# Compact robotic palletising cell

**Who needs it**
- We sell line equipment to small dairies, bakeries and chilled-food plants. They still stack full crates by hand at the end of the line, which is heavy work and hard to staff.
- They need a robotic palletising cell that fits where two people stand today.

**What it must do**
- Stack one kind of open-topped crate, up to 50 kg each, ten layers high.
- Keep stacking while a full pallet is changed.
- Place at least 5 crates a minute, averaged over a pallet.
- Never drop a crate if air or power fails.

**What it meets**
- Crate: 600 x 400 at rim and foot, 180 high. The rim is a band 30 high; below it the waist is 362 wide.
- Pallet: 1200 x 1000 x 150, on the floor, brought by pallet truck from the front.
- Infeed: crates arrive lengthwise from the rear at 700 mm. The customer's conveyor and its tunnel guard end at our rear wall.
- Services: 400 V three-phase, 10 kVA; air at 6 bar.

**Limits**
- Footprint: 4.5 m wide, 3.0 m deep, doors closed.
- Mass without pallets: 2 t.
- Hall: damp, hosed down daily. Electrical cabinets at least IP54.
- Safety: ISO 10218-2, ISO 13855, ISO 13857.

**Business**
- 40 cells a year.
- Works cost: 80,000 euros at most.
- The robot is to be our own design, built round catalogue components, so that we can supply spares for 15 years.

The designer's answer:

## One arm between two pallets

Stacking must go on while a pallet is changed, so there are two bays. Two arms would be simple to guard, but a second arm of about 555 kg would take a 1.6 t cell past 2 t. One arm therefore serves both bays.

Column, arm and infeed stand in one line on a welded spine 780 mm wide, with a pallet on each side. Putting the 590 mm wide infeed beside the arm would widen the cell from 4.08 to at least 4.67 m, which is over the limit. The infeed holds one crate; room for a second would add 600 mm to a depth of 2.66 m.

Five crates a minute leaves 12 s for each, so the arm can carry them singly and needs no layer gripper.

## How high the shoulder stands

The gripper holds a crate's bottom 484 mm below the tool face, and the wrist is 205 mm above that face. From first to tenth layer the wrist sets crates down at 839 to 2,459 mm above the floor.

An arm on the floor, with its shoulder at 580 mm, would need 1,879 mm straight up. Links of 880 and 955 mm with a 135 mm elbow offset give 1,844 mm. A pedestal 1,200 mm high puts the shoulder at 1,780 mm, near the middle of the work. The farthest crate then lies 1,380 mm out and 941 mm down, a reach of about 1,670 mm.

## Holding a crate whose neighbours touch it

Suction has no surface on an open crate. Two jaws close on the long sides instead. A 50 mm cylinder with a 16 mm rod pulls 1,057 N at 6 bar. Rubber pads press on the rim and lips reach 8 mm under it, so the lips carry the weight. Lengthwise, friction of 0.5 gives 2 x 0.5 x 1,050 / 50 = 21 m/s². A hard swing stop takes 20, so friction must be measured on wet crates and the ramp set to suit. Check valves trap the air if the supply fails.

A jaw with its lip is 18 mm thick, and neighbouring rims touch. The crate is therefore set down 20 mm short. The outer jaw opens, the gripper shifts and rises, and then leans 4° to push the crate home. A four-axis palletising arm keeps its tool level and can't do that, so the arm has six axes.

## What each axis carries

I allow 50 kg of crate, 23 of gripper, 25 of wrist, 35 of forearm, 70 of elbow and 75 of lower arm; these masses are estimates.

- **Swing:** about 380 kg m² at full working reach. The reducer's 1,960 N m gives 5 rad/s², and the 4,900 N m peak gives 13.
- **Shoulder:** 98 kg at 1.38 m, with the links' own weight, makes about 2,650 N m. Motor and 141:1 reducer give 3,350.
- **Elbow:** with the forearm level, about 1,090 N m against 1,350. Pockets in the gripper plate save 2.6 kg here. Eight M12 screws at 70 kN, on a 52 mm radius with friction of 0.15, hold 4,370 N m against a 3,400 peak.
- **Roll:** at the swing's 5 rad/s², or 7.7 m/s² at 1.53 m out, the hanging crate and gripper ask about 290 N m of 336. The 13 rad/s² peak would ask about 750 against a peak of 672, so a full crate far out must be swung and stopped more gently.
- **Bend:** at the swing's full 180° a second, crate and gripper pull outward with 15 m/s² at 1.53 m. That asks about 570 N m, above the rated 336 but within the 672 peak.
- **Twist:** crate and gripper together, about 3.5 kg m², take about 105 N m of 194 at 30 rad/s².

The roll reducer's two main bearings stand only 48 mm apart. The level forearm loads them with about 814 / 0.048 = 17 kN each, which its supplier must confirm.

Motors, cycloidal reducers and bevel gears are bought. Three motor sizes cover six axes, which helps cost and spares. The wrist motors sit in the elbow housing, and two of them drive through concentric shafts, which keeps their weight off the forearm.

## Castings for forty arms a year

Links machined from solid would waste most of the block, and permanent moulds wouldn't pay at 40 a year. Sand casting suits the cost aim. It asks for draft, cores with openings, and 3 mm of stock on machined faces.

Base, turret and wrist housings are ductile iron; the wrist's neck narrows to 42 mm round a 33 mm bore, which leaves a wall of about 4 mm. Lower arm, elbow housing and forearm are A356-T6, because their weight loads the shoulder. The covers are A356 too. Spur gears are hobbed from 16MnCr5, case-hardened and ground.

## A pedestal for the emergency stop

The shoulder's 8,400 N m peak also pushes the pedestal sideways with about 6.5 kN. At its feet, 1.64 m below the shoulder, that makes 8.4 + 6.5 x 1.64 = 19 kN m, or about 22 kN on one leg, with the weight, when the arm lies over a corner. Stopping the swing twists it with 4,900 / 0.765 = 6.4 kN on each trestle.

Two trestles are folded from 8 mm stainless and welded under a 20 mm plate. Folding costs less than built-up legs. Shoes 12 mm thick spread the load across the spine's box rails.

Spine, posts and rails are stainless 304 for the wet floor: sawn box section, or laser-cut and folded sheet. The mesh panels' frames and wire are stainless too. Powder-coated mild steel would be cheaper, but with daily hosing it would rust wherever the coating is chipped. The cabinets are still of painted mild steel, and must be stainless too before release.

## Letting people into one bay

Each bay has a light curtain across its entrance and another along the spine, and one of the two is always live. Near the entrance the arm runs at half speed. ISO 13855 then asks for 2,000 x 0.18 + 128 = 488 mm, and about 565 is left.

Beside an open bay the arm slows to 250 mm/s. The inner curtain needs 160 mm, and the screw head on an open jaw leaves 165. A safety-rated zone monitor enforces these limits independently of the motion controller.

At the rear hatch the mesh is on the frame's outer face, which puts it 122 mm from a rising crate. ISO 13857 asks for 120.

## Infeed, power and cables

A short belt brings the crate to a wall. Acetal strips 414 mm apart guide its foot, and nothing overhangs it. The open lips clear the rim by at least 20 mm.

The drives sit behind a 10 kVA isolating transformer. Its full 14.4 A would use up the whole supply, and I allow 0.8 kVA for the 24 V supply, 0.5 for the infeed and 0.8 for the transformer itself. The drives' breaker is therefore set to 11 A: 1.73 x 400 x 11 = 7.6 kVA, which makes 9.7 in all.

A breaker lets short peaks pass, so the motion controller also holds the six drives to 4.9 kW together, or 7.5 kVA at a power factor of 0.65. About 4.2 kW of that reaches the joints. With a full crate far out, the swing's rated ramp takes 380 x 5 = 1,900 N m and must ease off above 2.2 rad/s. That costs under 0.1 s, and more if the arm lifts at the same time.

Braking energy goes to a resistor outside the cabinets. Cabinet doors have gaskets, and air passes through hose-proof IP55 hoods.

Motor cables run inside the arm, through hollow reducers at swing and elbow. Torsion cable takes 180° a metre; the swing has 1.2 m for its 180° each way. Only the gripper's hose and cable run outside.

## Building and servicing it

The spine, pedestal, column and conveyor frame are welded first; then drums, belt and cabinets go in. Base and turret are joined on a bench and screwed down. Shoulder drive and lower arm follow, then the elbow with forearm and wrist, also built on a bench. Harness, covers, gripper and guards come last.

Wrist gears that go on late slide on by hand, so no press force passes through a bearing. Gauge-pin holes reset each axis' zero after a motor change. Grease plugs serve the gear rooms.

## Check against the brief

- **Ten layers:** met for reach, 1,670 of 1,844 mm.
- **50 kg:** with the pallets where they now stand, motors and reducers have the torque at the swing's rated ramp; full speed with a full crate far out is to be tested. A hard stop there asks 750 N m of the roll's 672, so the controller must hold the swing's ramp below 11 rad/s²; the roll bearings await their supplier's answer.
- **Stacking during a pallet change:** the two bays allow it, but only once the inner curtains stand farther out.
- **5 crates a minute:** to be tested. Planned moves add up to 6 to 7 s, before slow zones and the cap on the drives' power; while a bay is open, the slow zones may use up most of the 12 s, so that cycle must be worked out before release.
- **No dropped crate:** lips, check valves and motor brakes are there; to be tested.
- **Crate, pallet, 700 mm infeed, 6 bar:** met: the 400 mm crate runs between strips 414 mm apart, the pallet has 230 mm to the side wall, the belt's top is at 700 mm, and the grip is reckoned at 6 bar.
- **10 kVA:** not shown yet. The sum is 7.6 + 2.1 = 9.7 kVA with the drives capped, but power factors and allowances are estimates, so the draw is to be measured, and the cap lowered if it passes 10.
- **Footprint:** met, 4.08 x 2.66 m over the feet, of 4.5 x 3.0.
- **2 t:** 1.6 t by estimate; to be weighed.
- **IP54, damp hall:** not met by the cabinets, whose painted mild steel will rust where it is chipped, nor by the gripper's guide rails, whose bare steel must become stainless; the mesh panels are stainless, and the rest is to be tested.
- **Safety standards:** not met at the inner curtains, nor over the walls; the rest is to be tested with measured stopping times. Margins are thin: 5 mm at the inner curtain and 2 mm at the hatch. The turret's corners pass about 93 mm behind the inner curtain, short of the 160; they are smooth and slow, but that doesn't make up for the distance. Before release the inner curtains and the low guards under them must stand at least 67 mm farther out, or more if the measured stopping time asks for it, with the gaps at their ends closed, and pallets and side walls must move with them: the cell grows to 4.21 m of the 4.5 and the reach to about 1,730 mm, and the axes' loads must be worked out again. The elbow passes above the curtains, which end 2.05 m up; whether someone in an open bay can reach it over them is still to be checked, and so is reaching over the entrance curtains, which end at 1.98 m; either may have to be taller. At the top layer an open jaw passes about 220 mm from the outer face of the 2.1 m side walls, where ISO 13857 asks for up to 600 against reaching over; side and rear walls must rise to 2.5 m. Axes 1 to 3 have seats for hard stops but none fitted; these must be added.
- **Own arm, spares:** the arm is our own design; 15 years' supply of its bought components is still to be agreed with their makers.
- **80,000 euros:** not costed. One shared arm, sand castings and folded sheet serve it; stainless panels and cabinets add to it.

The model doesn't have the changes called for above yet: it still lacks the stainless cabinets and guide rails, the taller walls, the hard stops, the inner curtains and low guards set farther out with their end gaps closed, and the pallets and side walls moved with them.

design.py (build123d, millimetres) builds the pieces and their assembly, and ends with product, the parts list, where each made piece names the folder of its shop programs. Its other words: bodies: what moves as one, the first standing still; joins: how the copies of a body hold; joints: a tree, each at 0 in the pose drawn; stops: copies that meet at the end of a range; couples: gears, screws, belts and cables; cables: drawn only; order: each copy with the way it comes from, and how far; show: about six seconds of the product at work; stands: false if it is held, hung or bolted down; mounted: what a wall, door or bench holds; yearly: how many are made in a year; spec: the ratings, loads, sizes and flows of such a product; drives: what moves each axis; tools: tool points with their payload. Part 1 of 7:

FILE: design.py
"""Compact robotic palletising cell: a six-axis arm on a pedestal over the infeed, two pallet bays, mesh guards and a control column."""

import math
from contextlib import contextmanager
from dataclasses import dataclass, replace
from functools import cache

from build123d import *


# ---------------------------------------------------------------- directions and screw patterns

# A frame's z looks the way that its name says; in the four level ones y is up.
UP, DOWN = Location(), Rot(180, 0, 0)
RIGHT, FRONT = Plane.YZ.location, Plane.XZ.location
LEFT, BACK = RIGHT * Rot(0, 180, 0), FRONT * Rot(0, 180, 0)
CUT = Mode.SUBTRACT
SIDES = (1, -1)

PITCH = {3: 0.5, 4: 0.7, 5: 0.8, 6: 1, 8: 1.25, 10: 1.5, 12: 1.75, 16: 2}
CLEARANCE = {3: 3.4, 4: 4.5, 5: 5.5, 6: 6.6, 8: 9, 10: 11, 12: 13.5, 16: 17.5}  # ISO 273
COUNTERBORE = {4: 8.5, 5: 10.5, 6: 11.5, 8: 15, 10: 18, 12: 21, 16: 32}
CAP_HEAD = {3: 5.5, 4: 7, 5: 8.5, 6: 10, 8: 13, 10: 16, 12: 18, 16: 24}  # ISO 4762
BUTTON_HEAD = {4: 7.6, 5: 9.5, 6: 10.5, 8: 14}  # ISO 7380
NUT = {4: (7, 3.2), 6: (10, 5.2)}  # ISO 4032: across the flats, height
WASHERS = {12: (13, 24, 2.5), 16: (17, 30, 3)}  # ISO 7089, 300 HV: bore, outside, thickness
RIVET_NUT = {5: (7, 18, 4, 13), 6: (9, 21, 5, 16)}  # closed end: diameter, length, start and end of the thread
KEYS = {12: (4, 1.8), 14: (5, 2.3), 20: (6, 2.8), 35: (10, 3.3), 40: (12, 3.3), 45: (14, 3.8), 80: (22, 5.4)}  # DIN 6885-1, by shaft: key width, depth in the hub
BEND_RADIUS = {2: 2, 3: 4, 4: 6, 5: 8, 8: 12}  # sheet thickness: inside radius
LEAD_IN = 0.5  # chamfer of seats and spigots
PRESS = 0.02  # interference of keys and grommets
RING_FIT = 0.01  # interference of a bearing's rings
SLIDE_FIT = 0.02  # play of a keyed gear that is pushed on by hand, between a spacer and a circlip
SPIGOT_PLAY, SLIP_FIT = 0.04, 0.1  # of ground and turned spigots; of milled spigots and of journals that are clamped
STOCK = 3  # on the machined faces of castings
DRAFT = 1.5
# Cap screws are class 12.9 and zinc-flake coated, button screws are stainless; all go in with thread-locker.
# The machined faces of gear rooms, covers and plug plate are closed with flange sealant, which isn't drawn


@dataclass(frozen=True, eq=False)
class Screws:
    """A set of like screws. Each place lies under a head, with z away from the work; the thread begins after the grip."""
    size: int
    length: int
    grip: float
    places: list
    kind: str = "Screw"

    def on(self, *frames):
        return replace(self, places=[frame * place for frame in frames for place in self.places])

    def seen_from(self, frame):
        return self.on(frame.inverse())

    @property
    def under_washers(self):
        """The same holes, from the face that the washers lie on."""
        thickness = WASHERS[self.size][2]
        return replace(self, grip=self.grip - thickness, places=[place * Pos(0, 0, -thickness) for place in self.places])


def interference(shaft):
    """Of a keyed gear on its ground shaft: twice the tolerance of IT6."""
    return round(0.02 + 0.0004 * shaft, 3)


def polar(radius, degrees):
    return radius * math.cos(math.radians(degrees)), radius * math.sin(math.radians(degrees))


def ring(radius, count):
    return [polar(radius, (k + 0.5) * 360 / count) for k in range(count)]


def corners(x, y):
    return [(sx * x, sy * y) for sx in SIDES for sy in SIDES]


def on_face(frame, height, points):
    return [frame * Pos(x, y, height) for x, y in points]


# ---------------------------------------------------------------- the arm's skeleton

ARM_Y, PEDESTAL_TOP = 1130, 1200
SHOULDER_OUT, SHOULDER_UP = 150, 580
LOWER_ARM, ELBOW_OFFSET, FOREARM, FLANGE = 880, 135, 955, 205
SHOULDER_POSE, ELBOW_POSE, BEND_POSE = 24, 133, 23  # from the upright, stretched arm
SWING_RANGE, SHOULDER_RANGE, ELBOW_RANGE = (-180, 180), (-105, 140), (-135, 155)
ROLL_RANGE, BEND_RANGE, TWIST_RANGE = (-360, 360), (-145, 145), (-360, 360)

BASE = Pos(0, ARM_Y, PEDESTAL_TOP)  # base and turret: z is axis 1
LOWER = BASE * Pos(0, SHOULDER_OUT, SHOULDER_UP) * Rot(-SHOULDER_POSE, 0, 0)  # x is axis 2, z runs to the elbow
ELBOW = LOWER * Pos(0, 0, LOWER_ARM) * Rot(90 - ELBOW_POSE, 0, 0)  # x is axis 3, y runs along the forearm
ROLL_AXIS = Pos(0, 0, ELBOW_OFFSET) * Rot(-90, 0, 0)
FORE = ELBOW * ROLL_AXIS  # z is axis 4
WRIST = FORE * Pos(0, 0, FOREARM)  # x is axis 5
HAND = WRIST * Rot(-BEND_POSE, 0, 0)  # z is axis 6
GRIPPER = HAND * Pos(0, 0, FLANGE) * DOWN  # on the tool face, z up

# ---------------------------------------------------------------- motors, reducers and gears


@dataclass(frozen=True)
class Motor:
    """A flanged servo motor: z = 0 is the flange's face, and the shaft points to +z."""
    side: int
    pilot: float
    pilot_height: int
    bolt_circle: int
    screw: int
    screw_length: int
    flange: int
    body: int
    stator: int
    brake: int
    encoder: int
    shaft: int
    shaft_length: int

    @property
    def screws(self):
        return Screws(self.screw, self.screw_length, self.flange, on_face(DOWN, self.flange, ring(self.bolt_circle / 2, 4)))

    @property
    def length(self):
        return self.stator + self.brake + self.encoder


LARGE_MOTOR = Motor(side=180, pilot=114.3, pilot_height=3, bolt_circle=200, screw=12, screw_length=35, flange=18, body=176, stator=125, brake=35, encoder=28, shaft=35, shaft_length=60)
ELBOW_MOTOR = Motor(side=130, pilot=110, pilot_height=4, bolt_circle=145, screw=8, screw_length=30, flange=12, body=128, stator=100, brake=30, encoder=25, shaft=20, shaft_length=42)
WRIST_MOTOR = Motor(side=80, pilot=70, pilot_height=3, bolt_circle=90, screw=5, screw_length=20, flange=8, body=78, stator=95, brake=30, encoder=25, shaft=14, shaft_length=60)


@dataclass(frozen=True)
class Reducer:
    """A cycloidal reducer, in radii: z = 0 is the seat of the case's flange, and the output faces +z."""
    ratio: int
    flange: int
    flange_height: int
    spigot: int
    spigot_depth: int
    body: int
    output: int
    length: int
    case_bolts: tuple  # radius, count, size, length, grip
    output_bolts: tuple
    hub: float  # the input
    hub_bore: float
    hub_out: float
    bore: float  # through the output
    tube_out: int = 0  # a cable tube that stands out on the input's side
    grease: int = 0  # where the grease's inlet and outlet pass through the output

    @property
    def case_screws(self):
        radius, count, size, length, grip = self.case_bolts
        return Screws(size, length, grip, on_face(UP, grip, ring(radius, count)))

    @property
    def output_screws(self):
        radius, count, size, length, grip = self.output_bolts
        return Screws(size, length, grip, on_face(UP, self.length + grip, ring(radius, count)))

    @property
    def grease_ways(self):
        return [Pos(s * self.grease, 0, self.length) for s in SIDES]

    @property
    def bearing_width(self):
        return round((self.spigot_depth + self.length) / 6)

    @property
    def stations(self):
        """Where the two main bearings and the lip seal begin."""
        return 2 - self.spigot_depth, self.length - 8 - self.bearing_width, self.length - 7


SWING_REDUCER = Reducer(31, flange=165, flange_height=20, spigot=140, spigot_depth=55, body=140, output=118, length=35, case_bolts=(153, 12, 12, 40, 20), output_bolts=(95, 12, 12, 40, 22), hub=40, hub_bore=33, hub_out=78, bore=28, tube_out=118)
SHOULDER_REDUCER = Reducer(141, flange=148, flange_height=22, spigot=122, spigot_depth=10, body=126, output=108, length=100, case_bolts=(137, 16, 12, 40, 22), output_bolts=(82, 12, 16, 55, 29), hub=28, hub_bore=17.5, hub_out=20, bore=0, grease=50)
ELBOW_REDUCER = Reducer(51, flange=106, flange_height=16, spigot=82, spigot_depth=5, body=84, output=70, length=67, case_bolts=(95, 12, 10, 35, 16), output_bolts=(52, 8, 12, 45, 22.5), hub=22.5, hub_bore=19, hub_out=22, bore=16, tube_out=42, grease=32)
ROLL_REDUCER = Reducer(51, flange=80, flange_height=12, spigot=67, spigot_depth=48, body=67, output=56, length=22, case_bolts=(74.5, 12, 6, 25, 12), output_bolts=(34, 8, 8, 25, 12.5), hub=20, hub_bore=14, hub_out=64, bore=12)
BEND_REDUCER = Reducer(31, flange=72.5, flange_height=14, spigot=61.5, spigot_depth=30, body=61.5, output=52, length=32, case_bolts=(67, 12, 6, 25, 14), output_bolts=(40, 12, 6, 16, 7), hub=10, hub_bore=6.5, hub_out=42, bore=7)
TWIST_REDUCER = Reducer(31, flange=60, flange_height=12, spigot=49, spigot_depth=10, body=49, output=42, length=50, case_bolts=(54.5, 12, 5, 20, 12), output_bolts=(23, 8, 6, 16, 6), hub=10, hub_bore=0, hub_out=24, bore=0)
PILOT_DEPTH = 2  # of an output in the link that it carries


@dataclass(frozen=True)
class Gear:
    module: float
    teeth: int
    width: int
    bore: int
    slides: bool = False  # onto its shaft; the others are pressed on

    @property
    def ground_bore(self):
        return self.bore + SLIDE_FIT if self.slides else self.bore - interference(self.bore)

    def centres(self, mate):
        return self.module * (self.teeth + mate.teeth) / 2

    def phase(self, mate, mate_phase, direction):
        """Its turn when it lies in that direction from its mate, with the teeth in mesh."""
        return direction + 180 + (180 - (mate_phase - direction) * mate.teeth) / self.teeth


SWING_PINION, SWING_GEAR = Gear(3, 20, 20, 35), Gear(3, 76, 20, 80)
ELBOW_PINION, LAY_GEAR, ELBOW_GEAR = Gear(2, 20, 15, 20), Gear(2, 34, 15, 20), Gear(2, 34, 15, 45)
WRIST_PINION = Gear(1.5, 20, 12, 14)
ROLL_GEAR, BEND_GEAR, TWIST_GEAR = Gear(1.5, 52, 12, 40), Gear(1.5, 52, 14, 20, slides=True), Gear(1.5, 52, 10, 12, slides=True)
CHEEK_GEAR = Gear(1.5, 66, 10, 12, slides=True)
BACKLASH = 0.12
BEVEL_MODULE, MITRE_TEETH, BEVEL_PINION_TEETH, BEVEL_WHEEL_TEETH = 2, 18, 22, 44
MITRE_FRONT, MITRE_BACK = 14, 28  # from the apex
CIRCLIPS, CLIP_GROOVES = {12: (15, 1), 20: (23, 1.2)}, {12: (11.5, 1.1), 20: (19, 1.3)}  # DIN 471, by shaft: diameter, width
CLIP_LAND = 3  # a shaft's end stands so far out of its gear
SNAP_RINGS, SNAP_WIDTH = {"6801": (21.8, 18.4), "6001": (29, 25)}, (1, 1.1)  # for a bearing's bore: its groove's diameter and its own inside; its thickness and its groove's width
SHIM, LAY_SHIM = (12.1, 18, 1), (20.1, 28, 2)  # DIN 988
BEARINGS = {"6001": (12, 28, 8, 17.1), "6004": (20, 42, 12, 26.6), "6204": (20, 47, 14, 28.6), "6801": (12, 21, 5, 14.9), "6804": (20, 32, 7, 23.8)}  # bore, outside, width, inner ring
SEATS = {number: sizes[1] - RING_FIT for number, sizes in BEARINGS.items()}
# The rear bearings of twist shaft and bend shaft float: each outer ring slides in its seat, and has room behind it
FLOAT_FIT, FLOAT_ROOM = 0.01, 1
FLOATING_SEATS = {number: BEARINGS[number][1] + FLOAT_FIT for number in ("6801", "6804")}  # H7
HUB_CLOSURE = 0.03  # the roll input's seat is ground so much wider, because the roll gear is pressed on over it
KEY_LENGTHS, KEY_SEATS, KEY_HEIGHT = {12: 10, 20: 14}, {12: 2.4, 20: 2}, 4  # DIN 6885
GREASE_PLUG, GREASE_WAY = 8, 5
SWING_SEAL, TUBE_SEAL, LAY_SEAL = (60, 75, 8), (36, 47, 7), (25, 35, 7)  # DIN 3760: shaft, outside, width
LINK_DOWEL, DOWEL_DEPTH = (8, 16), 9  # ISO 2338; each link is pinned to the next one on its body, and the second pin of a pair is a diamond pin

# ---------------------------------------------------------------- base, in BASE

BASE_RADIUS, BASE_ROOF, BASE_TOP, BASE_WALL, FOOT_HEIGHT = 192, 186, 190, 24, 30
FOOT_HALF = [(285, -295, 30), (285, -95, 20), (215, -50, 30), (215, 40, 30), (285, 85, 20), (285, 215, 30)]
PLUG_BOX, PLUG_FACE = (-192, 132), -312
PLUG_WINDOW = (-150, 90, 29, 150)
FOOT_SCREWS = Screws(16, 45, FOOT_HEIGHT - 2, on_face(UP, FOOT_HEIGHT - 2, [(s * x, y) for s in SIDES for x, y in ((252, -262), (252, -130), (252, 120), (195, 185))]))
TOOLING_HOLE, BASE_TOOLING = 10, ring(66, 12)  # castings are bolted to the mill by these
FOOT_DOWELS, DOWEL, DIAMOND_SHANK = [(-255, -196), (255, -196)], 12, 8
SWING_STOP_HOLE = Screws(12, 18, 0, [Pos(-20, -279, BASE_ROOF + 18)])
FOOT_BLEND = 10
BASE_EARTH_HOLE = Screws(6, 10, 0, [Rot(0, 0, -12) * Pos(BASE_RADIUS - 1, 0, FOOT_HEIGHT + FOOT_BLEND + 8) * RIGHT])  # for a site's own earth strap
PLUG_PLATE, PLUG_PLATE_SIZE = Pos(-30, PLUG_FACE, 97) * FRONT, (290, 150, 5)
PLUG_PLATE_SCREWS = Screws(5, 16, PLUG_PLATE_SIZE[2], on_face(UP, PLUG_PLATE_SIZE[2], corners(135, 66)), "Button screw")
PLUG_SIZE, PLUGS = (40, 84, 34), [(x, -14) for x in (-78, -18, 42, 102)]
PLUG_SCREWS = Screws(4, 8, 4, on_face(UP, 4, [(0, -48), (0, 48)]))
BOARD_SIZE, BOARD_GAP, BOARD_HOLES, STANDOFF_SHANK = (190, 46, 1.6), 11, corners(90, 18) + [(x, 0) for x in (-42.5, 7.5, 57.5)], 4.2
BOARD_ON_PLATE = Pos(16, 28, -BOARD_GAP - BOARD_SIZE[2])
BOARD_SCREWS = Screws(3, 8, BOARD_SIZE[2], on_face(DOWN, 0, BOARD_HOLES))
RELEASE_BUTTONS = [(x, 17) for x in range(-55, 71, 25)]  # on the board
BOARD_SOCKETS_Y, BOARD_SUPPLY_X = -16, -77
PLUNGER_HOLE, SWITCH_HEIGHT = 6, 5.1
BATTERY_ON_PLATE = Pos(-109, 0, 0) * DOWN

# ---------------------------------------------------------------- turret, in BASE

TURRET_BOTTOM, DECK_BOTTOM, DECK_TOP, GEAR_ROOM_TOP = 225, 305, 340, 308
TURRET_FLATS, TURRET_SIDE, TURRET_LEFT = 192, 200, -255
UPRIGHT_FACE, UPRIGHT_WEB, UPRIGHT_RIM, UPRIGHT_RADIUS = -22, 10, 60, 150
DECK = [(TURRET_LEFT, -200, 15), (-60, -200, 15), (-19, -255, 15), (128, -255, 15), (TURRET_SIDE + STOCK + 1, -180, 10), (TURRET_SIDE + STOCK + 1, 264, 10), (-20, 264, 5), (-20, 190, 8), (TURRET_LEFT, 190, 15)]
UPRIGHT = [(0, DECK_TOP), (262, DECK_TOP), (262, 425, 60), (300, 520, 120), (300, SHOULDER_UP + UPRIGHT_RADIUS, UPRIGHT_RADIUS), (0, SHOULDER_UP + UPRIGHT_RADIUS, UPRIGHT_RADIUS)]
SWING_MOTOR_WAY, SWING_PLUG_TURN = -56, -90
SWING_MOTOR_XY = polar(SWING_GEAR.centres(SWING_PINION), SWING_MOTOR_WAY)
SWING_REDUCER_AT = Pos(0, 0, TURRET_BOTTOM) * DOWN
SWING_MOTOR_AT = Pos(*SWING_MOTOR_XY, DECK_TOP + 3) * DOWN
SWING_SEAL_SEAT, TUBE_WAY = Pos(0, 0, GEAR_ROOM_TOP) * DOWN, 66  # the seal closes the gear room round the cable tube, whose mouth stands above the deck
SHOULDER_REDUCER_AT = Pos(UPRIGHT_FACE, SHOULDER_OUT, SHOULDER_UP) * LEFT
SHOULDER_MOTOR_AT = Pos(UPRIGHT_WEB, SHOULDER_OUT, SHOULDER_UP) * LEFT * Rot(0, 0, -90)
TURRET_TOOLING = [Pos(x, y, DECK_BOTTOM) * DOWN for x, y in ((2, -236), (150, 230), (-240, 165), (-240, -175))]
SWING_GREASE = Screws(GREASE_PLUG, DECK_TOP - GEAR_ROOM_TOP, 0, [Pos(-70, s * 75, DECK_TOP) for s in SIDES])  # inlet and outlet
SWING_DOG_HOLES = Screws(12, 18, 0, [Pos(x, -173, 240) * DOWN for x in (-182, -150)])
COVER_WALL, WIDE_COVER_WALL, COVER_DRAFT = 4, 5, 1  # the melt runs further in the turret's three covers
SWING_COVER_TOP, SHOULDER_COVER_FACE, SKIRT_BOTTOM = 585, 206, 208
SWING_COVER = [(-19, -253, 11), (127, -253, 11), (TURRET_SIDE, -180, 11), (TURRET_SIDE, -1, 11), (-19, -1, 11)]
SWING_HUMP = [(92, -128, 16), (168, -152, 16), (168, -16, 16), (92, -16, 16)]  # over the motor's plugs
SHOULDER_COVER = [(0, SKIRT_BOTTOM + 20, 30), (150, SKIRT_BOTTOM + 20, 60), (190, SKIRT_BOTTOM, 40), (262, SKIRT_BOTTOM, 30), *UPRIGHT[2:]]
CABLE_COVER = [(-198, DECK_TOP), (188, DECK_TOP), (258, 500, 60), (258, 678, 110), (60, 678, 80), (-60, 555, 20), (-108, 545, 14), (-112, 448, 8), (-198, 442, 14)]
CABLE_COVER_FACE, DUCT_TOP, DUCT_HALF, HARNESS_SHEET = -190, 381, 48, 4
SWING_LUGS = [Pos(-29, -185) * Rot(0, 0, 90), Pos(-29, -70) * Rot(0, 0, 90), Pos(174, 9)]
SWING_COVER_SCREWS = Screws(5, 12, COVER_WALL, [Pos(0, 0, DECK_TOP + COVER_WALL) * lug for lug in SWING_LUGS])
HARNESS_SCREWS = Screws(5, 12, HARNESS_SHEET, on_face(UP, DECK_TOP + HARNESS_SHEET, [(-214, y) for y in (-150, -80, 80, 150)]))
CABLE_COVER_SCREWS = Screws(4, 8, COVER_WALL, on_face(LEFT, HARNESS_SHEET + COVER_WALL - CABLE_COVER_FACE, [(-y, z) for y, z in ((-165, 390), (160, 390), (0, 570))]))
SHOULDER_COVER_SCREWS = Screws(5, 12, COVER_WALL, on_face(RIGHT, TURRET_SIDE + COVER_WALL, [(y, 322) for y in (45, 130, 215)]), "Button screw")
HARNESS_CLAMP, CLAMP_WINDOW, CLAMP_LEVEL = (50, 16, 32), (42, 13), 22
CLAMP_SCREWS = Screws(5, 8, 4, on_face(UP, 4, [(s * 32, 0) for s in SIDES]))
TURRET_CLAMP_AT = Pos(CABLE_COVER_FACE - HARNESS_SHEET, 0, 420) * LEFT

# ---------------------------------------------------------------- lower arm, in LOWER

ARM_PARTING, ARM_WALL = -120, 13
# The beam's sections: height, outer face, inner face, half width, and how far their middle lies ahead of the two axes
BEAM = [(60, -182, -28, 138, 0), (160, -182, -28, 120, 0), (260, -182, -32, 103, 0), (360, -175, -44, 93, 1), (460, -163, -64, 89, 6),
        (560, -154, -89, 89, 14), (625, -152, -94, 90, 19), (690, -152, -94, 91, 23), (760, -152, -94, 92, 25), (870, -152, -94, 92, 25)]
SHOULDER_HUB, SHOULDER_HUB_FACES, SHOULDER_WEB = 166, (-185, -25), -150
ELBOW_HUB, ELBOW_HUB_FACES = 122, (-195, -88)
ARM_TOOLING, LIFTING_EYE = ring(126, 6), 12
ARM_DUCT, ARM_DUCT_HALF, ARM_DUCT_Y = 708, 44, 40  # the harness leaves the beam behind its middle
ARM_COVER_FACE, ARM_COVER_HALF, ARM_COVER_CROWN = -280, [(52, -128, 8), (122, -39, 118), (116, 72, 6)], (0, 138, 118)  # its outline about axis 3
ARM_COVER_SCREWS = Screws(5, 16, 6, on_face(LEFT, 6 - ELBOW_HUB_FACES[0], [(-y, LOWER_ARM + z) for y, z in ring(108, 4)]))
STOP_BLOCK = [(-85, 190), (-152, 190, 5), (-152, 148, 5), (-95, 148)]
STOP_HOLES = Screws(12, 18, 0, on_face(FRONT, 152, [(-100, 169), (-55, 169)]))
DOG_HOLES = Screws(12, 18, 0, on_face(RIGHT, SHOULDER_HUB_FACES[1], [(15, 174), (66, 163)]))  # in the inner face, for a limit switch's dog
BUFFER_HOLES = Screws(8, 10, 0, on_face(FRONT, 88, [(ARM_PARTING, z) for z in (716, 748)]))
ARM_CLAMP_AT = Pos(SHOULDER_WEB, 0, 104) * LEFT
ARM_CLAMP_SCREWS = replace(CLAMP_SCREWS, length=12).on(ARM_CLAMP_AT)
ARM_SCOOP = (115, 240, 80, -105)  # in the beam's inner front corner: y, z, its radius at the inner face, and where it runs out

# ---------------------------------------------------------------- elbow housing, in ELBOW

BARREL, ELBOW_LEFT, ELBOW_RIGHT, ELBOW_BOSS, ELBOW_PAD = 119, -86, 112, -108, 118
BOX_BACK, BOX_FRONT, BOX_TOP, BOX_SEAT = -95, 122, 288, 76
ELBOW_ROOM = (-71, 98)
ELBOW_REDUCER_AT = Pos(ELBOW_BOSS, 0, 0) * LEFT
ELBOW_MOTOR_AT = Pos(ELBOW_PAD, 0, 0) * LEFT * Rot(0, 0, 90)
GEAR_POCKET = 24
TUBE_SEAL_SEAT = Pos(ELBOW_BOSS + GEAR_POCKET, 0, 0) * LEFT
LAY_DROP = ELBOW_PINION.centres(LAY_GEAR)
LAY_AXIS = Pos(0, 0, -LAY_DROP) * RIGHT
LAY_GEARS, LAY_BEARINGS = (-101, 76), (-84, 62)
# Motor pinion and lay gear run in a well that is cast into the housing. A lid closes it on a machined face, and carries the motor; a lip seal closes it round the lay shaft
WELL_FLOOR, WELL_WALL, WELLS = 74, 7, ((RIGHT, 52), (LAY_AXIS, 78))
LID_THICKNESS, LID_RADII, LID_SPIGOT = 5, (84, 55), (120, 3)
LID_AT = Pos(ELBOW_PAD - LID_THICKNESS, 0, 0) * RIGHT * Rot(0, 0, 180)  # on the housing's face, with y toward the lay shaft
LID_SCREWS = Screws(5, 12, LID_THICKNESS, on_face(Pos(0, LAY_DROP), LID_THICKNESS, [polar(48.5, a) for a in (35, 90, 145)]))
ELBOW_MOTOR_SCREWS = replace(ELBOW_MOTOR.screws, grip=ELBOW_MOTOR.flange + LID_THICKNESS).on(ELBOW_MOTOR_AT)  # through the lid
LAY_GREASE = Screws(GREASE_PLUG, LID_THICKNESS, 0, [Pos(0, LAY_DROP + 28, LID_THICKNESS)])
LAY_SHOULDERS = [LAY_AXIS * Pos(0, 0, LAY_BEARINGS[0] + BEARINGS["6004"][2]) * DOWN, LAY_AXIS * Pos(0, 0, LAY_BEARINGS[1])]  # z looks to the bearing, and a seal lies behind each
LAY_SEAL_DEPTH, LAY_WAY = LAY_SEAL[2] + 2, LAY_SEAL[0] + 3
ELBOW_COVER_STEP, ELBOW_COVER_FACE = 134, 278
ELBOW_CAP = [(126, 110, 90), (148, 92, 52), (178, 81, 28), (225, 73, 18), (ELBOW_COVER_FACE, 66, 14)]  # its sections: x, half across the flats, corner
ELBOW_HUMP = [(-70, 17, 30, 120, 16), (-48, 17, 30, 94, 10)]  # over the motor's plugs, at its foot and at its end
ELBOW_LEADS = (-45, 95, 30)  # way for the motor's leads: y, z, diameter
ELBOW_COVER_SCREWS = Screws(5, 12, COVER_WALL, on_face(RIGHT, ELBOW_RIGHT + COVER_WALL, [polar(102, a) for a in (20, 170, 230, 310)]))
BOX_COVER_BACK, TOOL_HOSE = -170, (70, 243, 20)
BOX_COVER_SCREWS = Screws(5, 16, 6, on_face(FRONT, 6 - BOX_BACK, [(x, z) for x in (-58, 84) for z in (92, 258)]))
JUNCTION_AT = Pos(0, BOX_BACK, 176) * FRONT

# ---------------------------------------------------------------- roll drive and forearm, in FORE

MOTOR_PLATE_FRONT, ROLL_SEAT, NOSE_RADIUS, NOSE_ROOM = 138, 234, 87, 72
MOTOR_PLATE = (ELBOW_LEFT + 2, ELBOW_RIGHT - 2, -135, 114)
WRIST_MOTOR_WAYS = {"twist": 0, "bend": 240, "roll": 120}
WRIST_GEAR_STATIONS = {"twist": MOTOR_PLATE_FRONT + SHIM[2], "bend": 154, "roll": 170}
WRIST_MOTORS_AT = {name: Pos(*polar(ROLL_GEAR.centres(WRIST_PINION), way), BOX_FRONT) for name, way in WRIST_MOTOR_WAYS.items()}
MOTOR_PLATE_SCREWS = Screws(10, 35, 16, on_face(UP, MOTOR_PLATE_FRONT, [(x, y) for x in (-62, 13, 88) for y in (-120, 102)]))
NOSE_SCREWS = Screws(8, 25, 7, on_face(DOWN, 7 - MOTOR_PLATE_FRONT, [polar(79.5, s * a) for s in SIDES for a in (38, 64, 156)]))
PLATE_DOWELS = on_face(UP, BOX_FRONT, [(-24, -120), (50, 102)])  # to the elbow housing
NOSE_DOWELS = on_face(DOWN, -MOTOR_PLATE_FRONT, [polar(79.5, s * 98) for s in SIDES])  # to the roll housing: they set the gears' centres
ROLL_REDUCER_AT = Pos(0, 0, ROLL_SEAT)
ROLL_FLANGE_RADIUS, FOREARM_FOOT, FOREARM_FLANGE, FOREARM_SPIGOT = 80, 272, 14, 50
ROLL_SKIRT, ROLL_RECESS = 85, 3.5  # the skirt covers the reducer's screws; the forearm's spigot stays 0.5 off the recess' floor
ROLL_GREASE = Screws(GREASE_PLUG, NOSE_RADIUS - NOSE_ROOM, 0, [Pos(-NOSE_RADIUS, 0, 160) * LEFT])
FOREARM_TIP, COLLAR_RADIUS, COLLAR_WIDTH = 777, 63, 14
FOREARM_SCREWS = Screws(8, 30, FOREARM_FLANGE, on_face(UP, FOREARM_FOOT + FOREARM_FLANGE, ring(70, 8)))
BRACKET_PADS, BRACKET_PAD_FACE, BRACKET_FACE, BRACKET_ENDS = (388, 606), 62, 138, (246, 716, 804)
BRACKET_SCREWS = Screws(6, 90, BRACKET_FACE - BRACKET_PAD_FACE, on_face(RIGHT, BRACKET_FACE, [(0, z + d) for z in BRACKET_PADS for d in (-12, 12)]))
HOLDER_AT = Pos(BRACKET_FACE - 3, -9, BRACKET_ENDS[2] - 18) * LEFT
HOLDER_SCREW = Screws(6, 10, 3, [DOWN * Pos(0, 0, 3)], "Button screw")
TWIST_SHAFT, BEND_SHAFT = (133, FOREARM - MITRE_FRONT + CLIP_LAND), (WRIST_GEAR_STATIONS["bend"] - CLIP_LAND, FOREARM - 40)
DRAW_THREAD = Screws(4, 8, 0, [Pos(0, 0, TWIST_SHAFT[0]) * DOWN])  # in the twist shaft's soft core, for the stud that draws its rear bearing on

# ---------------------------------------------------------------- wrist, in WRIST and HAND

NECK_END, NECK_COLLAR, NECK_PILOT = FOREARM_TIP - FOREARM, -141, 55
NECK_HALF, NECK_KNEE, NECK_RAMP = 21, -138, 34  # the neck's half thickness, and the collar's ramps, where the hand folds back against them
NECK = [(-146, -59, 57, 2), (-126, -61, 51, 18), (-100, -61, 45, 28), (-66, -61, 41, 36), (-30, -61, 41, 40)]  # its pear-shaped sections: z, left, right, how much it flares toward the disc
WRIST_LEFT, WRIST_DISC, WRIST_BARREL, WRIST_CAP_PILOT = -70, 86, 62, 100
BEND_SEAT = 64
NECK_BEARINGS, NECK_BORE, NECK_RELIEF = (NECK_END + 3, -62), 33, -49
SHAFT_COLLAR = (32, 14)  # DIN 705 A 20
PINION_NOSE, NOSE_BEARING = 30, 32.5  # from the apex
NECK_SCREWS = Screws(6, 25, COLLAR_WIDTH, on_face(DOWN, COLLAR_WIDTH - NECK_END, [polar(57, side + a) for side in (0, 180) for a in (-33, -11, 11, 33)]))  # a long bit reaches them along the forearm
WRIST_CAP_SCREWS = Screws(5, 16, 5, on_face(LEFT, 5 - WRIST_LEFT, ring(66, 6)))
WRIST_GREASE = Screws(GREASE_PLUG, 16, 0, [Pos(WRIST_LEFT - 10, 0, 34) * LEFT])
# An anvil reaches through the cap and backs the cross shaft while the cheek's bearing is pressed on; a flush plug then seals its way
ANVIL_WAY, ANVIL_PLUG = 10.2, Screws(12, 12, 0, [Pos(WRIST_LEFT - 10, 0, 0) * LEFT], "Set screw")
BEND_REDUCER_AT = Pos(BEND_SEAT, 0, 0) * RIGHT
CHEEK_SEAT = BEND_SEAT + BEND_REDUCER.length
CHEEK_FLOOR, CHEEK_FACE, CHEEK_COVER, CHEEK_RADII, CHEEK_POCKET = 109, 124, 3, (68, 64), 53
TWIST_FACE, CHEEK_STEP = 86, 66  # below the reducer the cheek is thicker, and reaches in to the twist housing
CHEEK_GEAR_X, IDLER_DROP = CHEEK_FLOOR + SHIM[2], CHEEK_GEAR.centres(CHEEK_GEAR)
CAP_BEARING = -MITRE_BACK - BEARINGS["6001"][2]
CROSS_SHAFT, IDLER_BEARINGS = (CAP_BEARING - CLIP_LAND, CHEEK_FACE - 1), (MITRE_BACK, TWIST_FACE - 5)
CHEEK_WELLS = 11
CHEEK_SCREWS = Screws(10, 25, CHEEK_FLOOR - CHEEK_WELLS - TWIST_FACE, on_face(RIGHT, CHEEK_FLOOR - CHEEK_WELLS, [(s * y, IDLER_DROP + z) for s in SIDES for y, z in ((34, 25), (24, -7))]))
CHEEK_DOWEL = Pos(TWIST_FACE, 0, IDLER_DROP + 25) * RIGHT  # it clocks the twist housing about the idler's bearing
CHEEK_GREASE = Screws(GREASE_PLUG, CHEEK_RADII[0] - CHEEK_POCKET, 0, [Pos((CHEEK_FLOOR + CHEEK_FACE) / 2, 0, -CHEEK_RADII[0]) * DOWN])
CHEEK_COVER_SCREWS = Screws(4, 12, CHEEK_COVER, on_face(RIGHT, CHEEK_FACE + CHEEK_COVER, [(s * y, z) for s in SIDES for y, z in ((43, -43), (56, IDLER_DROP / 2), (41, IDLER_DROP + 41))]), "Button screw")
TWIST_HEEL, TWIST_SHOULDER = 74, 42
HAND_DOME = [(128, 58.5, 58.5), (113, 57, 51), (100, 54, 42), (89, 48, 34), (80, 38, 25), (TWIST_HEEL + 0.5, 24, 16)]  # its oval sections: z, half width along axis 5, half thickness
TWIST_SEAT = 137  # a catalogue reducer, 120 x 60, reaches down into the gripper's collar; its flange stands 8 proud
TWIST_REDUCER_AT = Pos(0, 0, TWIST_SEAT)
TOOL_FLANGE_RADIUS, TOOL_PILOT, TOOL_DOWEL = 50, 50, 8  # ISO 9409-1-80-6-M8
TOOL_FLANGE_SCREWS = TWIST_REDUCER.output_screws.on(TWIST_REDUCER_AT)
TOOL_SCREWS = Screws(8, 25, 14, on_face(UP, FLANGE + 14, [polar(40, 60 * k) for k in range(6)]))
TOOL_DOWEL_XY = polar(40, 30)


def radial(axis, radius, degrees, along):
    return axis * Rot(0, 0, degrees) * Pos(radius, 0, along) * RIGHT


# Each axis has a hole on either side of its joint. With a gauge pin in each, the two stand in line at the axis' zero, and its encoder is set there
ZERO_MARK = 3
ZERO_MARKS = {"Base": [radial(UP, BASE_RADIUS - 4.5, 90, 168)],
              "Turret": [radial(UP, TURRET_FLATS - 1.5, 90, 245), radial(Pos(0, SHOULDER_OUT, SHOULDER_UP) * RIGHT, UPRIGHT_RADIUS, 0, 20)],
              "Lower arm": [radial(RIGHT, SHOULDER_HUB - 2.5, 0, -40), radial(Pos(0, 0, LOWER_ARM) * RIGHT, ELBOW_HUB - 0.5, 70, -102)],
              "Elbow housing": [radial(RIGHT, BARREL - 1.5, -20, -66)],
              "Roll housing": [radial(UP, NOSE_RADIUS - 3, 90, ROLL_SEAT - 9)], "Roll flange": [radial(UP, ROLL_SKIRT, 90, FOREARM_FOOT - 10)],
              "Wrist housing": [radial(RIGHT, BEND_REDUCER.flange, -30, BEND_SEAT - 6)], "Cheek": [RIGHT.inverse() * radial(RIGHT, CHEEK_RADII[0], -30, CHEEK_SEAT + 6)],
              "Twist housing": [radial(UP, TWIST_REDUCER.flange, 90, TWIST_SEAT - 3.5)], "Tool flange": [radial(UP, TOOL_FLANGE_RADIUS, 90, FLANGE - 10)]}

# ---------------------------------------------------------------- gripper, in GRIPPER

GRIPPER_TOP, GRIPPER_PLATE = -50, (420, 540, 12)
GRIPPER_UNDER = GRIPPER_TOP - GRIPPER_PLATE[2]
PLATE_POCKET, PLATE_POCKETS = (134, 204, 9), on_face(DOWN, -GRIPPER_UNDER, corners(133, 142))  # they lighten it from below, and leave a cross for the adapter and the cylinders
ADAPTER_RADIUS, COLLAR_DIAMETER, COLLAR_HEIGHT, COLLAR_SHEET = 64, 344, 80, 2
ADAPTER_SCREWS = Screws(8, 30, GRIPPER_PLATE[2], on_face(DOWN, -GRIPPER_UNDER, ring(56, 6)))
ADAPTER_DOWELS = on_face(DOWN, -GRIPPER_TOP, [(s * 56, 0) for s in SIDES])
BEAM_SECTION, BEAM_HOLE, BEAM_HOLES = (20, 35), 10, (-90, 0, 90)
RAIL_Y, RAIL_LENGTH, RAIL_SIZE, CARRIAGE_SIZE = 258, 440, (20, 15.5), (78, 44, 30)  # a 20 mm profile rail under each beam
RAIL_TOP = GRIPPER_UNDER - BEAM_SECTION[1]
RAIL_SCREWS = Screws(5, 20, 9, on_face(DOWN, 9, [(x, 0) for x in range(-180, 181, 60)]))
# Each jaw hangs from two flat bars: a long one on two carriages, and a short one on one. The other jaw lies the other way round, so each rail has a long bar and a short one.
CARRIAGE_X, INNER_CARRIAGE_X, JAW_BAR, JAW_BAR_ENDS = 180, -15, (45, 20), {"Long jaw bar": -60, "Short jaw bar": 150}
# The crate is 600 x 400 at its rim and at its foot, and 362 wide at its waist; the next crate stands on a ledge of the rim, 21 wide all round
CRATE, CRATE_RIM = (600, 400, 180), 30
# The jaws' rubber pads meet the rim 5 before the cylinders' ends, which is more than a jaw gives under the full grip of 1050 N. Their lips then lie 8 under the rim and carry the crate;
# lengthwise the pads hold 50 kg against 21 m/s2 at a friction of 0.5. Check valves trap the air if the supply fails.
# A jaw is 18 thick with its lip, shorter than the crate, and has its own valve. Beside another crate a crate is set down 20 short across, with its foot on both end ledges of the crate below.
# The outer jaw opens, and the gripper shifts to free the inner lip and rises. Leaning, with only the outer jaw below the rim, it pushes the crate home.
# A layer is built from the rear and from the spine outward, so the gripper stands at most 70 outboard of the pallet, where the fence is 230 away.
SET_SHORT, PUSH_LEAN = 20, 4
JAW_OPEN, JAW_STROKE, JAW_LENGTH, JAW_BOTTOM, JAW_SHEET = 245, 40, 580, GRIPPER_TOP - 290, 8
JAW_PAD, JAW_LIP = (2, 560, 25), (10, 6)
JAW_INSIDE, JAW_KNEE = JAW_OPEN - JAW_SHEET, JAW_BOTTOM + JAW_LIP[1]
JAW_BAR_TOP = RAIL_TOP - CARRIAGE_SIZE[2]
JAW_TOP, JAW_INNER, JAW_BEND = JAW_BAR_TOP - JAW_BAR[1], JAW_BAR_ENDS["Short jaw bar"], JAW_INSIDE - BEND_RADIUS[JAW_SHEET]
CARRIAGE_HOLES, JAW_BAR_WELLS = corners(18, 16), 7
CARRIAGE_SCREWS = Screws(5, 35, JAW_BAR[1] + JAW_SHEET, on_face(DOWN, CARRIAGE_SIZE[2] + JAW_BAR[1] + JAW_SHEET, CARRIAGE_HOLES))  # through jaw and bar
INNER_CARRIAGE_SCREWS = Screws(5, 20, JAW_BAR[1] - JAW_BAR_WELLS, on_face(DOWN, CARRIAGE_SIZE[2] + JAW_BAR[1] - JAW_BAR_WELLS, CARRIAGE_HOLES))
CYLINDER_BLOCK = (70, 40, 65)  # it brings a cylinder down toward the pad, which cuts the moment on the jaw by a third
CYLINDER_FOOT = GRIPPER_UNDER - CYLINDER_BLOCK[2]
CYLINDER_ENDS, CYLINDER_AXIS, CYLINDER_BORE, CYLINDER_ROD, CYLINDER_SEAT = (63, 148), CYLINDER_FOOT - 58, 50, 16, 109
CYLINDER_SCREWS = Screws(6, 90, GRIPPER_TOP - CYLINDER_FOOT, on_face(Pos(CYLINDER_SEAT, 0), GRIPPER_TOP, corners(28, 14)))
ROD_SCREW = Screws(8, 20, JAW_SHEET, on_face(RIGHT, JAW_OPEN, [(0, CYLINDER_AXIS)]), "Button screw")
VALVE_AT = Pos(0, 222, GRIPPER_TOP) * Rot(0, 0, 90)
CRATE_SENSOR_AT = Pos(0, -115, GRIPPER_UNDER) * DOWN
TOOL_POINT, PAYLOAD = (0, 0, GRIPPER_TOP - 210), 50

# ---------------------------------------------------------------- guards

HALF_WIDTH, GUARD_TOP, FOOT_PLATE = 1980, 2100, 8
POST_WIDTH, POST_DEPTH, POST_LIP, CORNER_POST, CORNER_ANCHOR = 215, 75, 25, 90, 75
OPENING_WIDTH, OPENING_HEIGHT, PANEL_GAP, PANEL_TUBE, PANEL_INSET, PANEL_BOTTOM = 680, 1860, 4, 20, 35, 160
PANEL_WIDTH, PANEL_HEIGHT = OPENING_WIDTH - 2 * PANEL_GAP, OPENING_HEIGHT - 2 * PANEL_GAP
PANEL_MIDDLE, PANEL_TOP = PANEL_BOTTOM + OPENING_HEIGHT / 2, PANEL_BOTTOM + OPENING_HEIGHT
PACKER, PANEL_HOLE, PANEL_ACCESS = (6.6, 18, PANEL_GAP), 9, 15  # packers are chosen to fill the gap, and the screws float in their holes
PANEL_FIXINGS = (-640, 110, 640)  # from the panel's middle
HATCH_HEIGHT = (PANEL_HEIGHT + PANEL_TUBE) / 2
MESH_PITCH, MESH_WIRE, MESH_LAP = (20, 100), 2.5, 3
UPRIGHT_WIDTH, RAIL_DEPTH, GUARD_SHEET, BRACKET_SHEET = 95, 60, 3, 4
TUBE_WALL, SPINE_WALL, LEG_WALL, PANEL_WALL = 3, 4, 2, 1.5
BAY = OPENING_WIDTH + UPRIGHT_WIDTH
SIDE_RAIL = 3 * BAY - UPRIGHT_WIDTH
REAR = POST_WIDTH + SIDE_RAIL + CORNER_POST
REAR_RAIL_FACE, SIDE_RAIL_FACE = REAR - RAIL_DEPTH, HALF_WIDTH - RAIL_DEPTH
TOP_RAIL, BOTTOM_RAIL = GUARD_TOP - PANEL_TOP, 100
REAR_END = HALF_WIDTH - CORNER_POST
BRACE_SPAN, BRACE_TAB, BRACE_HEIGHT, BRACE_Z = 570, 130, 56, 2066
BRACE_HOLES = (45, 105)
POST_TRIPLETS = [(y, z + dz) for z in (315, 1928) for y, dz in ((37, 0), (73, 0), (55, 30))]  # toward the front
POST_PAIRS = [(y, z) for y in (-12, 12) for z in (50, 240, 335, 435, 532, 630, 728, 825, 1005, 1060)]
SPARE_HOLE, POST_FRONT_HOLE, COLUMN_HOLE = 7, (39, 684), 1550
FLANGE_HOLES = [(22, PANEL_MIDDLE + s * z) for s in SIDES for z in (75, 770, 845)]  # in the walls of posts and uprights that face a panel, for other panels' brackets
UPRIGHT_PAIRS = [(x, z) for x in (-12, 12) for z in range(190, 691, 100)]
SPARE_HOLES = {"rear top": (245, 1000), "rear bottom": (1000, 1300), "side bottom": range(375, 1876, 500)}  # along the rails, for a line's own fittings
ENTRANCE_CURTAIN, ENTRANCE_Y, ENTRANCE_Z, ENTRANCE_CLAMPS = (30, 1840), 53, 1080, (-750, 860)  # in each front post; its field runs from 180 to 1980 above the floor (ISO 13855)
REFLECTOR, REFLECTOR_FIXINGS = 6, (345, 1985)  # on the column, in line with it
POST_SLOT, RESET_BUTTONS = (46, 18, 890), (1010, 1105)
RESET_TAB, RESET_TAB_HOLE = 37, 22  # the right post has its buttons on its front lip, widened there, before the curtain and in sight of the whole bay
TARGET_DIAMETER, TARGET_THICKNESS = 125, 10
STOP_BOX = (72, 72, 64)
TRAYS, TRAY_WIRE = {"Wire tray": (100, 1100, 40), "Spine tray": (150, 1200, 60), "Short wire tray": (40, 300, 60), "Narrow wire tray": (54, 1100, 40)}, 4  # width, length, depth
TRAY_CLIP, TRAY_CLIPS = (40, 26, 2), SPARE_HOLES["side bottom"][:2]  # they hold the tray on each side rail
TRAY_SCREW = Screws(6, 20, TRAY_WIRE + TRAY_CLIP[2], [Pos(0, 0, TRAY_WIRE + TRAY_CLIP[2])], "Button screw")
PALLET, PALLET_CORNER = (1200, 1000, 150), (490, 690)

# ---------------------------------------------------------------- spine, pedestal and column

SPINE_HALF, SPINE_WIDTH, SPINE_HEIGHT, SPINE_FRONT = 390, 60, 120, -20
SPINE_TOP, SPINE_INSIDE = FOOT_PLATE + SPINE_HEIGHT, SPINE_HALF - SPINE_WIDTH
SPINE_DECKS, SPINE_DECK_HALF, SPINE_DECK_TOP = (700, 1450), 160, SPINE_TOP - 12  # one under each trestle
SPINE_TRAY_X, SPINE_TRAY_FRONT = 210, 585  # the trays lie on the decks, inside the rails and the trestles' legs; a narrow one runs on beside the cabinet
CROSS_MEMBERS, CROSS_TOP = (60, 470, 1900, 2325), FOOT_PLATE + SPINE_WIDTH
WAIST, WAIST_WIDTH = (750, 850), 40
COLUMN_TOP, SECOND_UPRIGHT, SECOND_TOP, TIE_HEIGHT = 2240, 210, 2050, 100
HEADER_HEIGHT, HEADER_BOW, HEADER_RADIUS = 200, 135, 1050
SIDE_PLATE_TOP = 1345
END_POST = 50
LOW_GUARD = (1540, 500)  # its middle: y, z
CURTAIN, CURTAIN_CLAMPS, CURTAIN_BAND = (40, 1195), (-510, 490), (4, 26)  # the clamps' tops, from the bar's middle; their wall and height
CURTAIN_X, SENDER_Y, RECEIVER_Y = SPINE_HALF + 25, 262, 2422  # sender and receiver stand in one line along the spine
SWIVEL, SWIVEL_BRACKET = 16, (25, 13, 28)  # the clamps' pivot behind a bar's back; the bracket behind it, before it, and across
CURTAIN_Z = WAIST[1] + 2 + CURTAIN[1] / 2
PLATE_THICKNESS, PLATE_HALF, PLATE_ENDS = 20, 305, (770, 1550)
TRESTLES, TRESTLE_SHEET, TRESTLE_FLANGE, TRESTLE_HALF, TRESTLE_LEG, TRESTLE_ARCH = (780, 1545), 8, 72, (385, 300), 88, 830
TRESTLE_SHOE = (102, TRESTLE_FLANGE + 30, 12)  # across the rail's whole top, so that a leg bears on both its walls
TRESTLE_FOOT = SPINE_TOP + TRESTLE_SHOE[2]
TRESTLE_HEIGHT = PEDESTAL_TOP - PLATE_THICKNESS - TRESTLE_FOOT
TRESTLE_LEAN = math.degrees(math.atan((TRESTLE_HALF[0] - TRESTLE_HALF[1]) / TRESTLE_HEIGHT))
SKIRT_SIZE = (TRESTLES[1] - TRESTLES[0] - 2 * TRESTLE_FLANGE, 340, BRACKET_SHEET)
PALLET_STOP_Y = PALLET_CORNER[1] + PALLET[1] + 2
CLEAT, CLEAT_HOLE, CLEAT_Z, CLEAT_ROWS = (52, 50, BRACKET_SHEET), 34, 95, (-13, 13)
CLEAT_SCREWS = Screws(6, 16, CLEAT[2], [frame * Pos(s * CLEAT_HOLE, z, CLEAT[2]) for frame, s in ((RIGHT, 1), (BACK, -1)) for z in CLEAT_ROWS], "Button screw")
FISH_SCREWS = Screws(6, 16, BRACKET_SHEET, on_face(UP, BRACKET_SHEET, corners(CORNER_POST / 2, 13)), "Button screw")
FISH_HEIGHTS = (PANEL_BOTTOM - BOTTOM_RAIL / 2, PANEL_TOP + TOP_RAIL / 2)
PALLET_GUIDE = [(SPINE_HALF + 3, 400), (SPINE_HALF + 3, 470), (PALLET_CORNER[0] - 2, PALLET_CORNER[1] - 5), (PALLET_CORNER[0] - 2, PALLET_CORNER[1] + 500)]
GUIDE_STAYS = (TRESTLES[0], 980, 1175)  # the first stands midway between two anchors
PALLET_SENSOR_X = PALLET_CORNER[0] + 15  # it looks through the stop, and sees a pallet only if that is home in its corner

CABINET_SHEET, CABINET_PLATE, CABINET_LIP, DOOR_RETURN = 2, 3, 28, 14
DOOR_OUT, DOOR_SWING, GASKET = DOOR_RETURN + 1, 100, (6, 14)  # a door's face before its cabinet; its gasket's distance from the edge, and width
CONTROLLER, CONTROLLER_FRONT = (576, 525, 580), 8  # width, depth, height
PANEL_CABINET, PANEL_CABINET_FRONT, BEARER = (596, 277, 785), 45, (40, 25)
HINGE_PIN, HINGE_INSET = (7, 1), 120  # from a door's front right corner; from its ends
HINGE_SCREWS = Screws(5, 8, 4, on_face(RIGHT, 4 - HINGE_PIN[0], [(61, s * 14 - 25) for s in SIDES]), "Button screw")
LATCH_INSET, LATCH_REACH, LATCH_LEVELS = 50, 32, {"transformer": (290,), "controller": (290,), "panel": (100, 685)}
TRANSFORMER_AT = Pos(0, CONTROLLER_FRONT, CROSS_TOP)
CONTROLLER_AT = TRANSFORMER_AT * Pos(0, 0, CONTROLLER[2])
BEARER_TOP, BEARERS = 1255, (SPINE_FRONT + SPINE_WIDTH + BEARER[0] / 2, SECOND_UPRIGHT - BEARER[0] / 2)
PANEL_CABINET_AT = Pos(0, PANEL_CABINET_FRONT, BEARER_TOP)
CONTROLLER_FIXINGS = [(s * 200, y - CONTROLLER_FRONT) for s in SIDES for y in CROSS_MEMBERS[:2]]
CABINET_FOOT, CABINET_FEET = (44, 40), (-210, 210)  # they stop the lowest cabinet against the front cross member
PANEL_CABINET_FIXINGS = [(s * 230, y - PANEL_CABINET_FRONT) for s in SIDES for y in BEARERS]
RISER_HOLE = (250, 250, 50)  # cables between the cabinets: x, y, diameter
RISER_SLEEVE = BEARER_TOP - CONTROLLER_AT.position.Z - CONTROLLER[2] + 2 * CABINET_PLATE  # it closes the riser across the gap over the controller's roof
GLAND_HOLES, GLAND_Z, GLAND, GLAND_HOLE, BEACON_LEAD = (-150, -50, 50, 150), 40, 32, 32.5, (0, 50, 12)
EARTH_STUD, FLOOR_STUD, DOOR_STUD, FRAME_STUD = 6, (245, 150), (225, 120), (125, 1300)
FAN_AT = Pos(CABINET_SHEET - CONTROLLER[0] / 2, 300, 240) * RIGHT  # it blows in, and keeps the cabinet above the room's pressure
FAN_SIZE, FAN_RADIUS, FAN_FIXING = (120, 25), 56, 52.5
FAN_SCREWS = Screws(4, 35, CABINET_SHEET + FAN_SIZE[1], on_face(DOWN, CABINET_SHEET, corners(FAN_FIXING, FAN_FIXING)), "Button screw")
CHASSIS_DEPTH = 22
# The air goes in at the fan and out high in the back, each time through a mat under a hose-proof hood that is open only below
HOODS_AT = [FAN_AT * Pos(0, 0, -CABINET_SHEET) * Rot(0, 180, 90), Pos(0, CONTROLLER[1], 470) * BACK * Rot(0, 0, 90)]  # x is up
HOOD, HOOD_WALL, HOOD_FRAME, FILTER_MAT = (200, 200, 40), 1, 3, (150, 8)
BRAKING_RESISTOR, BRAKING_RESISTOR_ON_PANEL = (160, 420, 90), Pos(0, PANEL_CABINET[1], 480) * BACK  # it sheds its heat outside the cabinets, above their cables
CLINCH_NUT = (6.4, 8.7)  # M5: shank, body
SCREEN, SCREEN_Z, BUTTON_HOLE = (240, 165), 207, 22.5
SCREEN_SCREWS = Screws(4, 8, CABINET_SHEET, on_face(DOWN, CABINET_SHEET, corners(112, 75)))
DOOR_BUTTONS = {"Blue button": (-62, 92), "Green button": (0, 92), "Red button": (62, 92)}  # acknowledge, start, emergency stop
CONTROLLER_CONTROLS, ISOLATOR_XZ = {(-130, 480): "Controller button", (-75, 480): "Controller button", (5, 480): "Mode selector", (150, 465): "Pendant socket"}, (-225, 385)
ISOLATOR, ISOLATOR_SHAFT = (70, 80, 95), 6  # the switch stands on the cabinet's left wall; its shaft reaches a handle that locks the door unless it is off
ISOLATOR_AT = Pos(CABINET_SHEET - CONTROLLER[0] / 2, 100, ISOLATOR_XZ[1]) * RIGHT
ISOLATOR_SCREWS = Screws(5, 12, CABINET_SHEET, on_face(DOWN, CABINET_SHEET, [(0, s * 28) for s in SIDES]), "Button screw")
BEACON_AT, BEACON_STEM, BEACON_BODY, BEACON_TIER, BEACON_DIAMETER = Pos(0, -50, COLUMN_TOP), 115, 190, 42, 70
HEADER_CORNER = (SPINE_HALF + 3, SPINE_FRONT - 6)
BEACON_SCREWS = Screws(4, 12, 3, on_face(DOWN, 3, [(-20, 0), (20, 0)]))

# Switchgear: width, height, depth, and its places on the chassis
CONTROLLER_GEAR = {"Servo drive": ((68, 200, 190), [(x, 110) for x in range(-200, 201, 80)]),
                   "Motion controller": ((190, 130, 150), [(-143, -130)]),
                   "Drive breaker": ((54, 90, 75), [(-17, -130)]),
                   "Main breaker": ((54, 90, 75), [(40, -130)]),
                   "Contactor": ((55, 90, 110), [(98, -130), (156, -130)]),
                   "Zone monitor": ((45, 100, 115), [(210, -130)])}
PANEL_GEAR = {"Power supply": ((80, 125, 125), [(-180, 220)]),
              "Cell PLC": ((240, 100, 85), [(60, 220)]),
              "Safety controller": ((115, 100, 115), [(-160, 0)]),
              "Inverter": ((70, 145, 135), [(100, 0)]),
              "Terminal block": ((360, 55, 50), [(0, -210)])}
VALVE_SIZE, JUNCTION_SIZE, BATTERY_SIZE, SENSOR_SIZE = (50, 100, 45), (76, 160, 30), (14, 50, 16), (44, 44, 50)
EAR, SENSOR_EYE = 3, 14  # of housed units; the hole that a sensor looks through
AIR_UNIT, AIR_UNIT_AT = (70, 170, 150), Pos(0, SPINE_DECKS[0], SPINE_DECK_TOP)

# ---------------------------------------------------------------- conveyor

BELT_TOP, BELT_WIDTH, BELT, DRUM, DRUM_WALL, DRUM_DISC, DRUM_SHAFT, DRUM_AXLE = 700, 450, 3, 100, 5, 8, 20, 22
DRUMS, DRUM_Z = (1670, 2465), BELT_TOP - BELT - DRUM / 2
CONVEYOR_INSIDE, CONVEYOR_SHEET, CONVEYOR_SIDE = 238, 4, (520, 690)
CONVEYOR_OUTSIDE = CONVEYOR_INSIDE + CONVEYOR_SHEET
CONVEYOR_LEG, CONVEYOR_LEG_TOP = (40, 80), 625
UNIT_FLANGE, UNIT_END, UNIT_WIDTH, GEARBOX_FACE = 13, 80, 33, 86  # UCFB 204 bracket bearings
SHAFT_END, DRIVE_SHAFT_END = CONVEYOR_OUTSIDE + UNIT_WIDTH, CONVEYOR_OUTSIDE + GEARBOX_FACE - 1
DRUM_SCREWS = Screws(8, 25, UNIT_FLANGE + CONVEYOR_SHEET, on_face(UP, UNIT_FLANGE, [(42, 16), (42, -16), (69, 0)]))
GRUB_SCREWS = Screws(5, 5, 0, [Rot(0, 0, a) * Pos(DRUM_SHAFT / 2 - SLIP_FIT / 2 + 5, 0, UNIT_WIDTH - 4.5) * RIGHT for a in (120, 240)], "Set screw")
END_WASHER = (23, 4)  # DIN 6340
END_SCREW = Screws(8, 16, END_WASHER[1] + 1, [Pos(0, 0, DRIVE_SHAFT_END + END_WASHER[1] + 1)], "Button screw")
TAKE_UP, NUT_PLATE, JACK_LUG = 8, 8, 96  # the tail drum slides so far each way, to tension and track the belt
JACK_AXIS = Pos(0, 0, 9) * RIGHT
JACK_SCREW = Screws(8, 35, 0, [JACK_AXIS * Pos(0, 0, UNIT_END + 35)])
GEARMOTOR_AXIS, GEARMOTOR_SIDE, GEARMOTOR_ENDS = (72, 70), 124, (120, 295)  # it hangs under the left end of the drive drum: behind and outboard of the flange; its square; below the shaft
CRATE_STOP_Y, CRATE_STOP_WIDTH, CRATE_STOP_WING, CRATE_STOP_LEVELS = 1790, 590, 35, (620, 708, 895)  # its foot, its lower edge over the belt, its top
# The strips guide a crate by its foot, which is as wide as any part of it. Nothing stands inside them above the belt, so the crate lifts straight out.
GUIDE_PLAY, GUIDE_ENDS, GUIDE_TOP = 7, (CRATE_STOP_Y, 2240), 790
GUIDE_STRIP, GUIDE_LEAD = (CONVEYOR_OUTSIDE - CRATE[1] / 2 - GUIDE_PLAY, 20), 60  # the lead-in is in degrees
GUIDE_STRIP_Z, GUIDE_FIXINGS = BELT_TOP + 15, (1850, 1995, 2140)
GUIDE_SCREWS = Screws(6, 20, CONVEYOR_SHEET, on_face(RIGHT, CONVEYOR_SHEET, [(y, 0) for y in GUIDE_FIXINGS]), "Button screw")
PHOTOCELL_AT = Pos(-CONVEYOR_OUTSIDE - CONVEYOR_SHEET, 2000, 758) * LEFT * Rot(0, 0, 90)
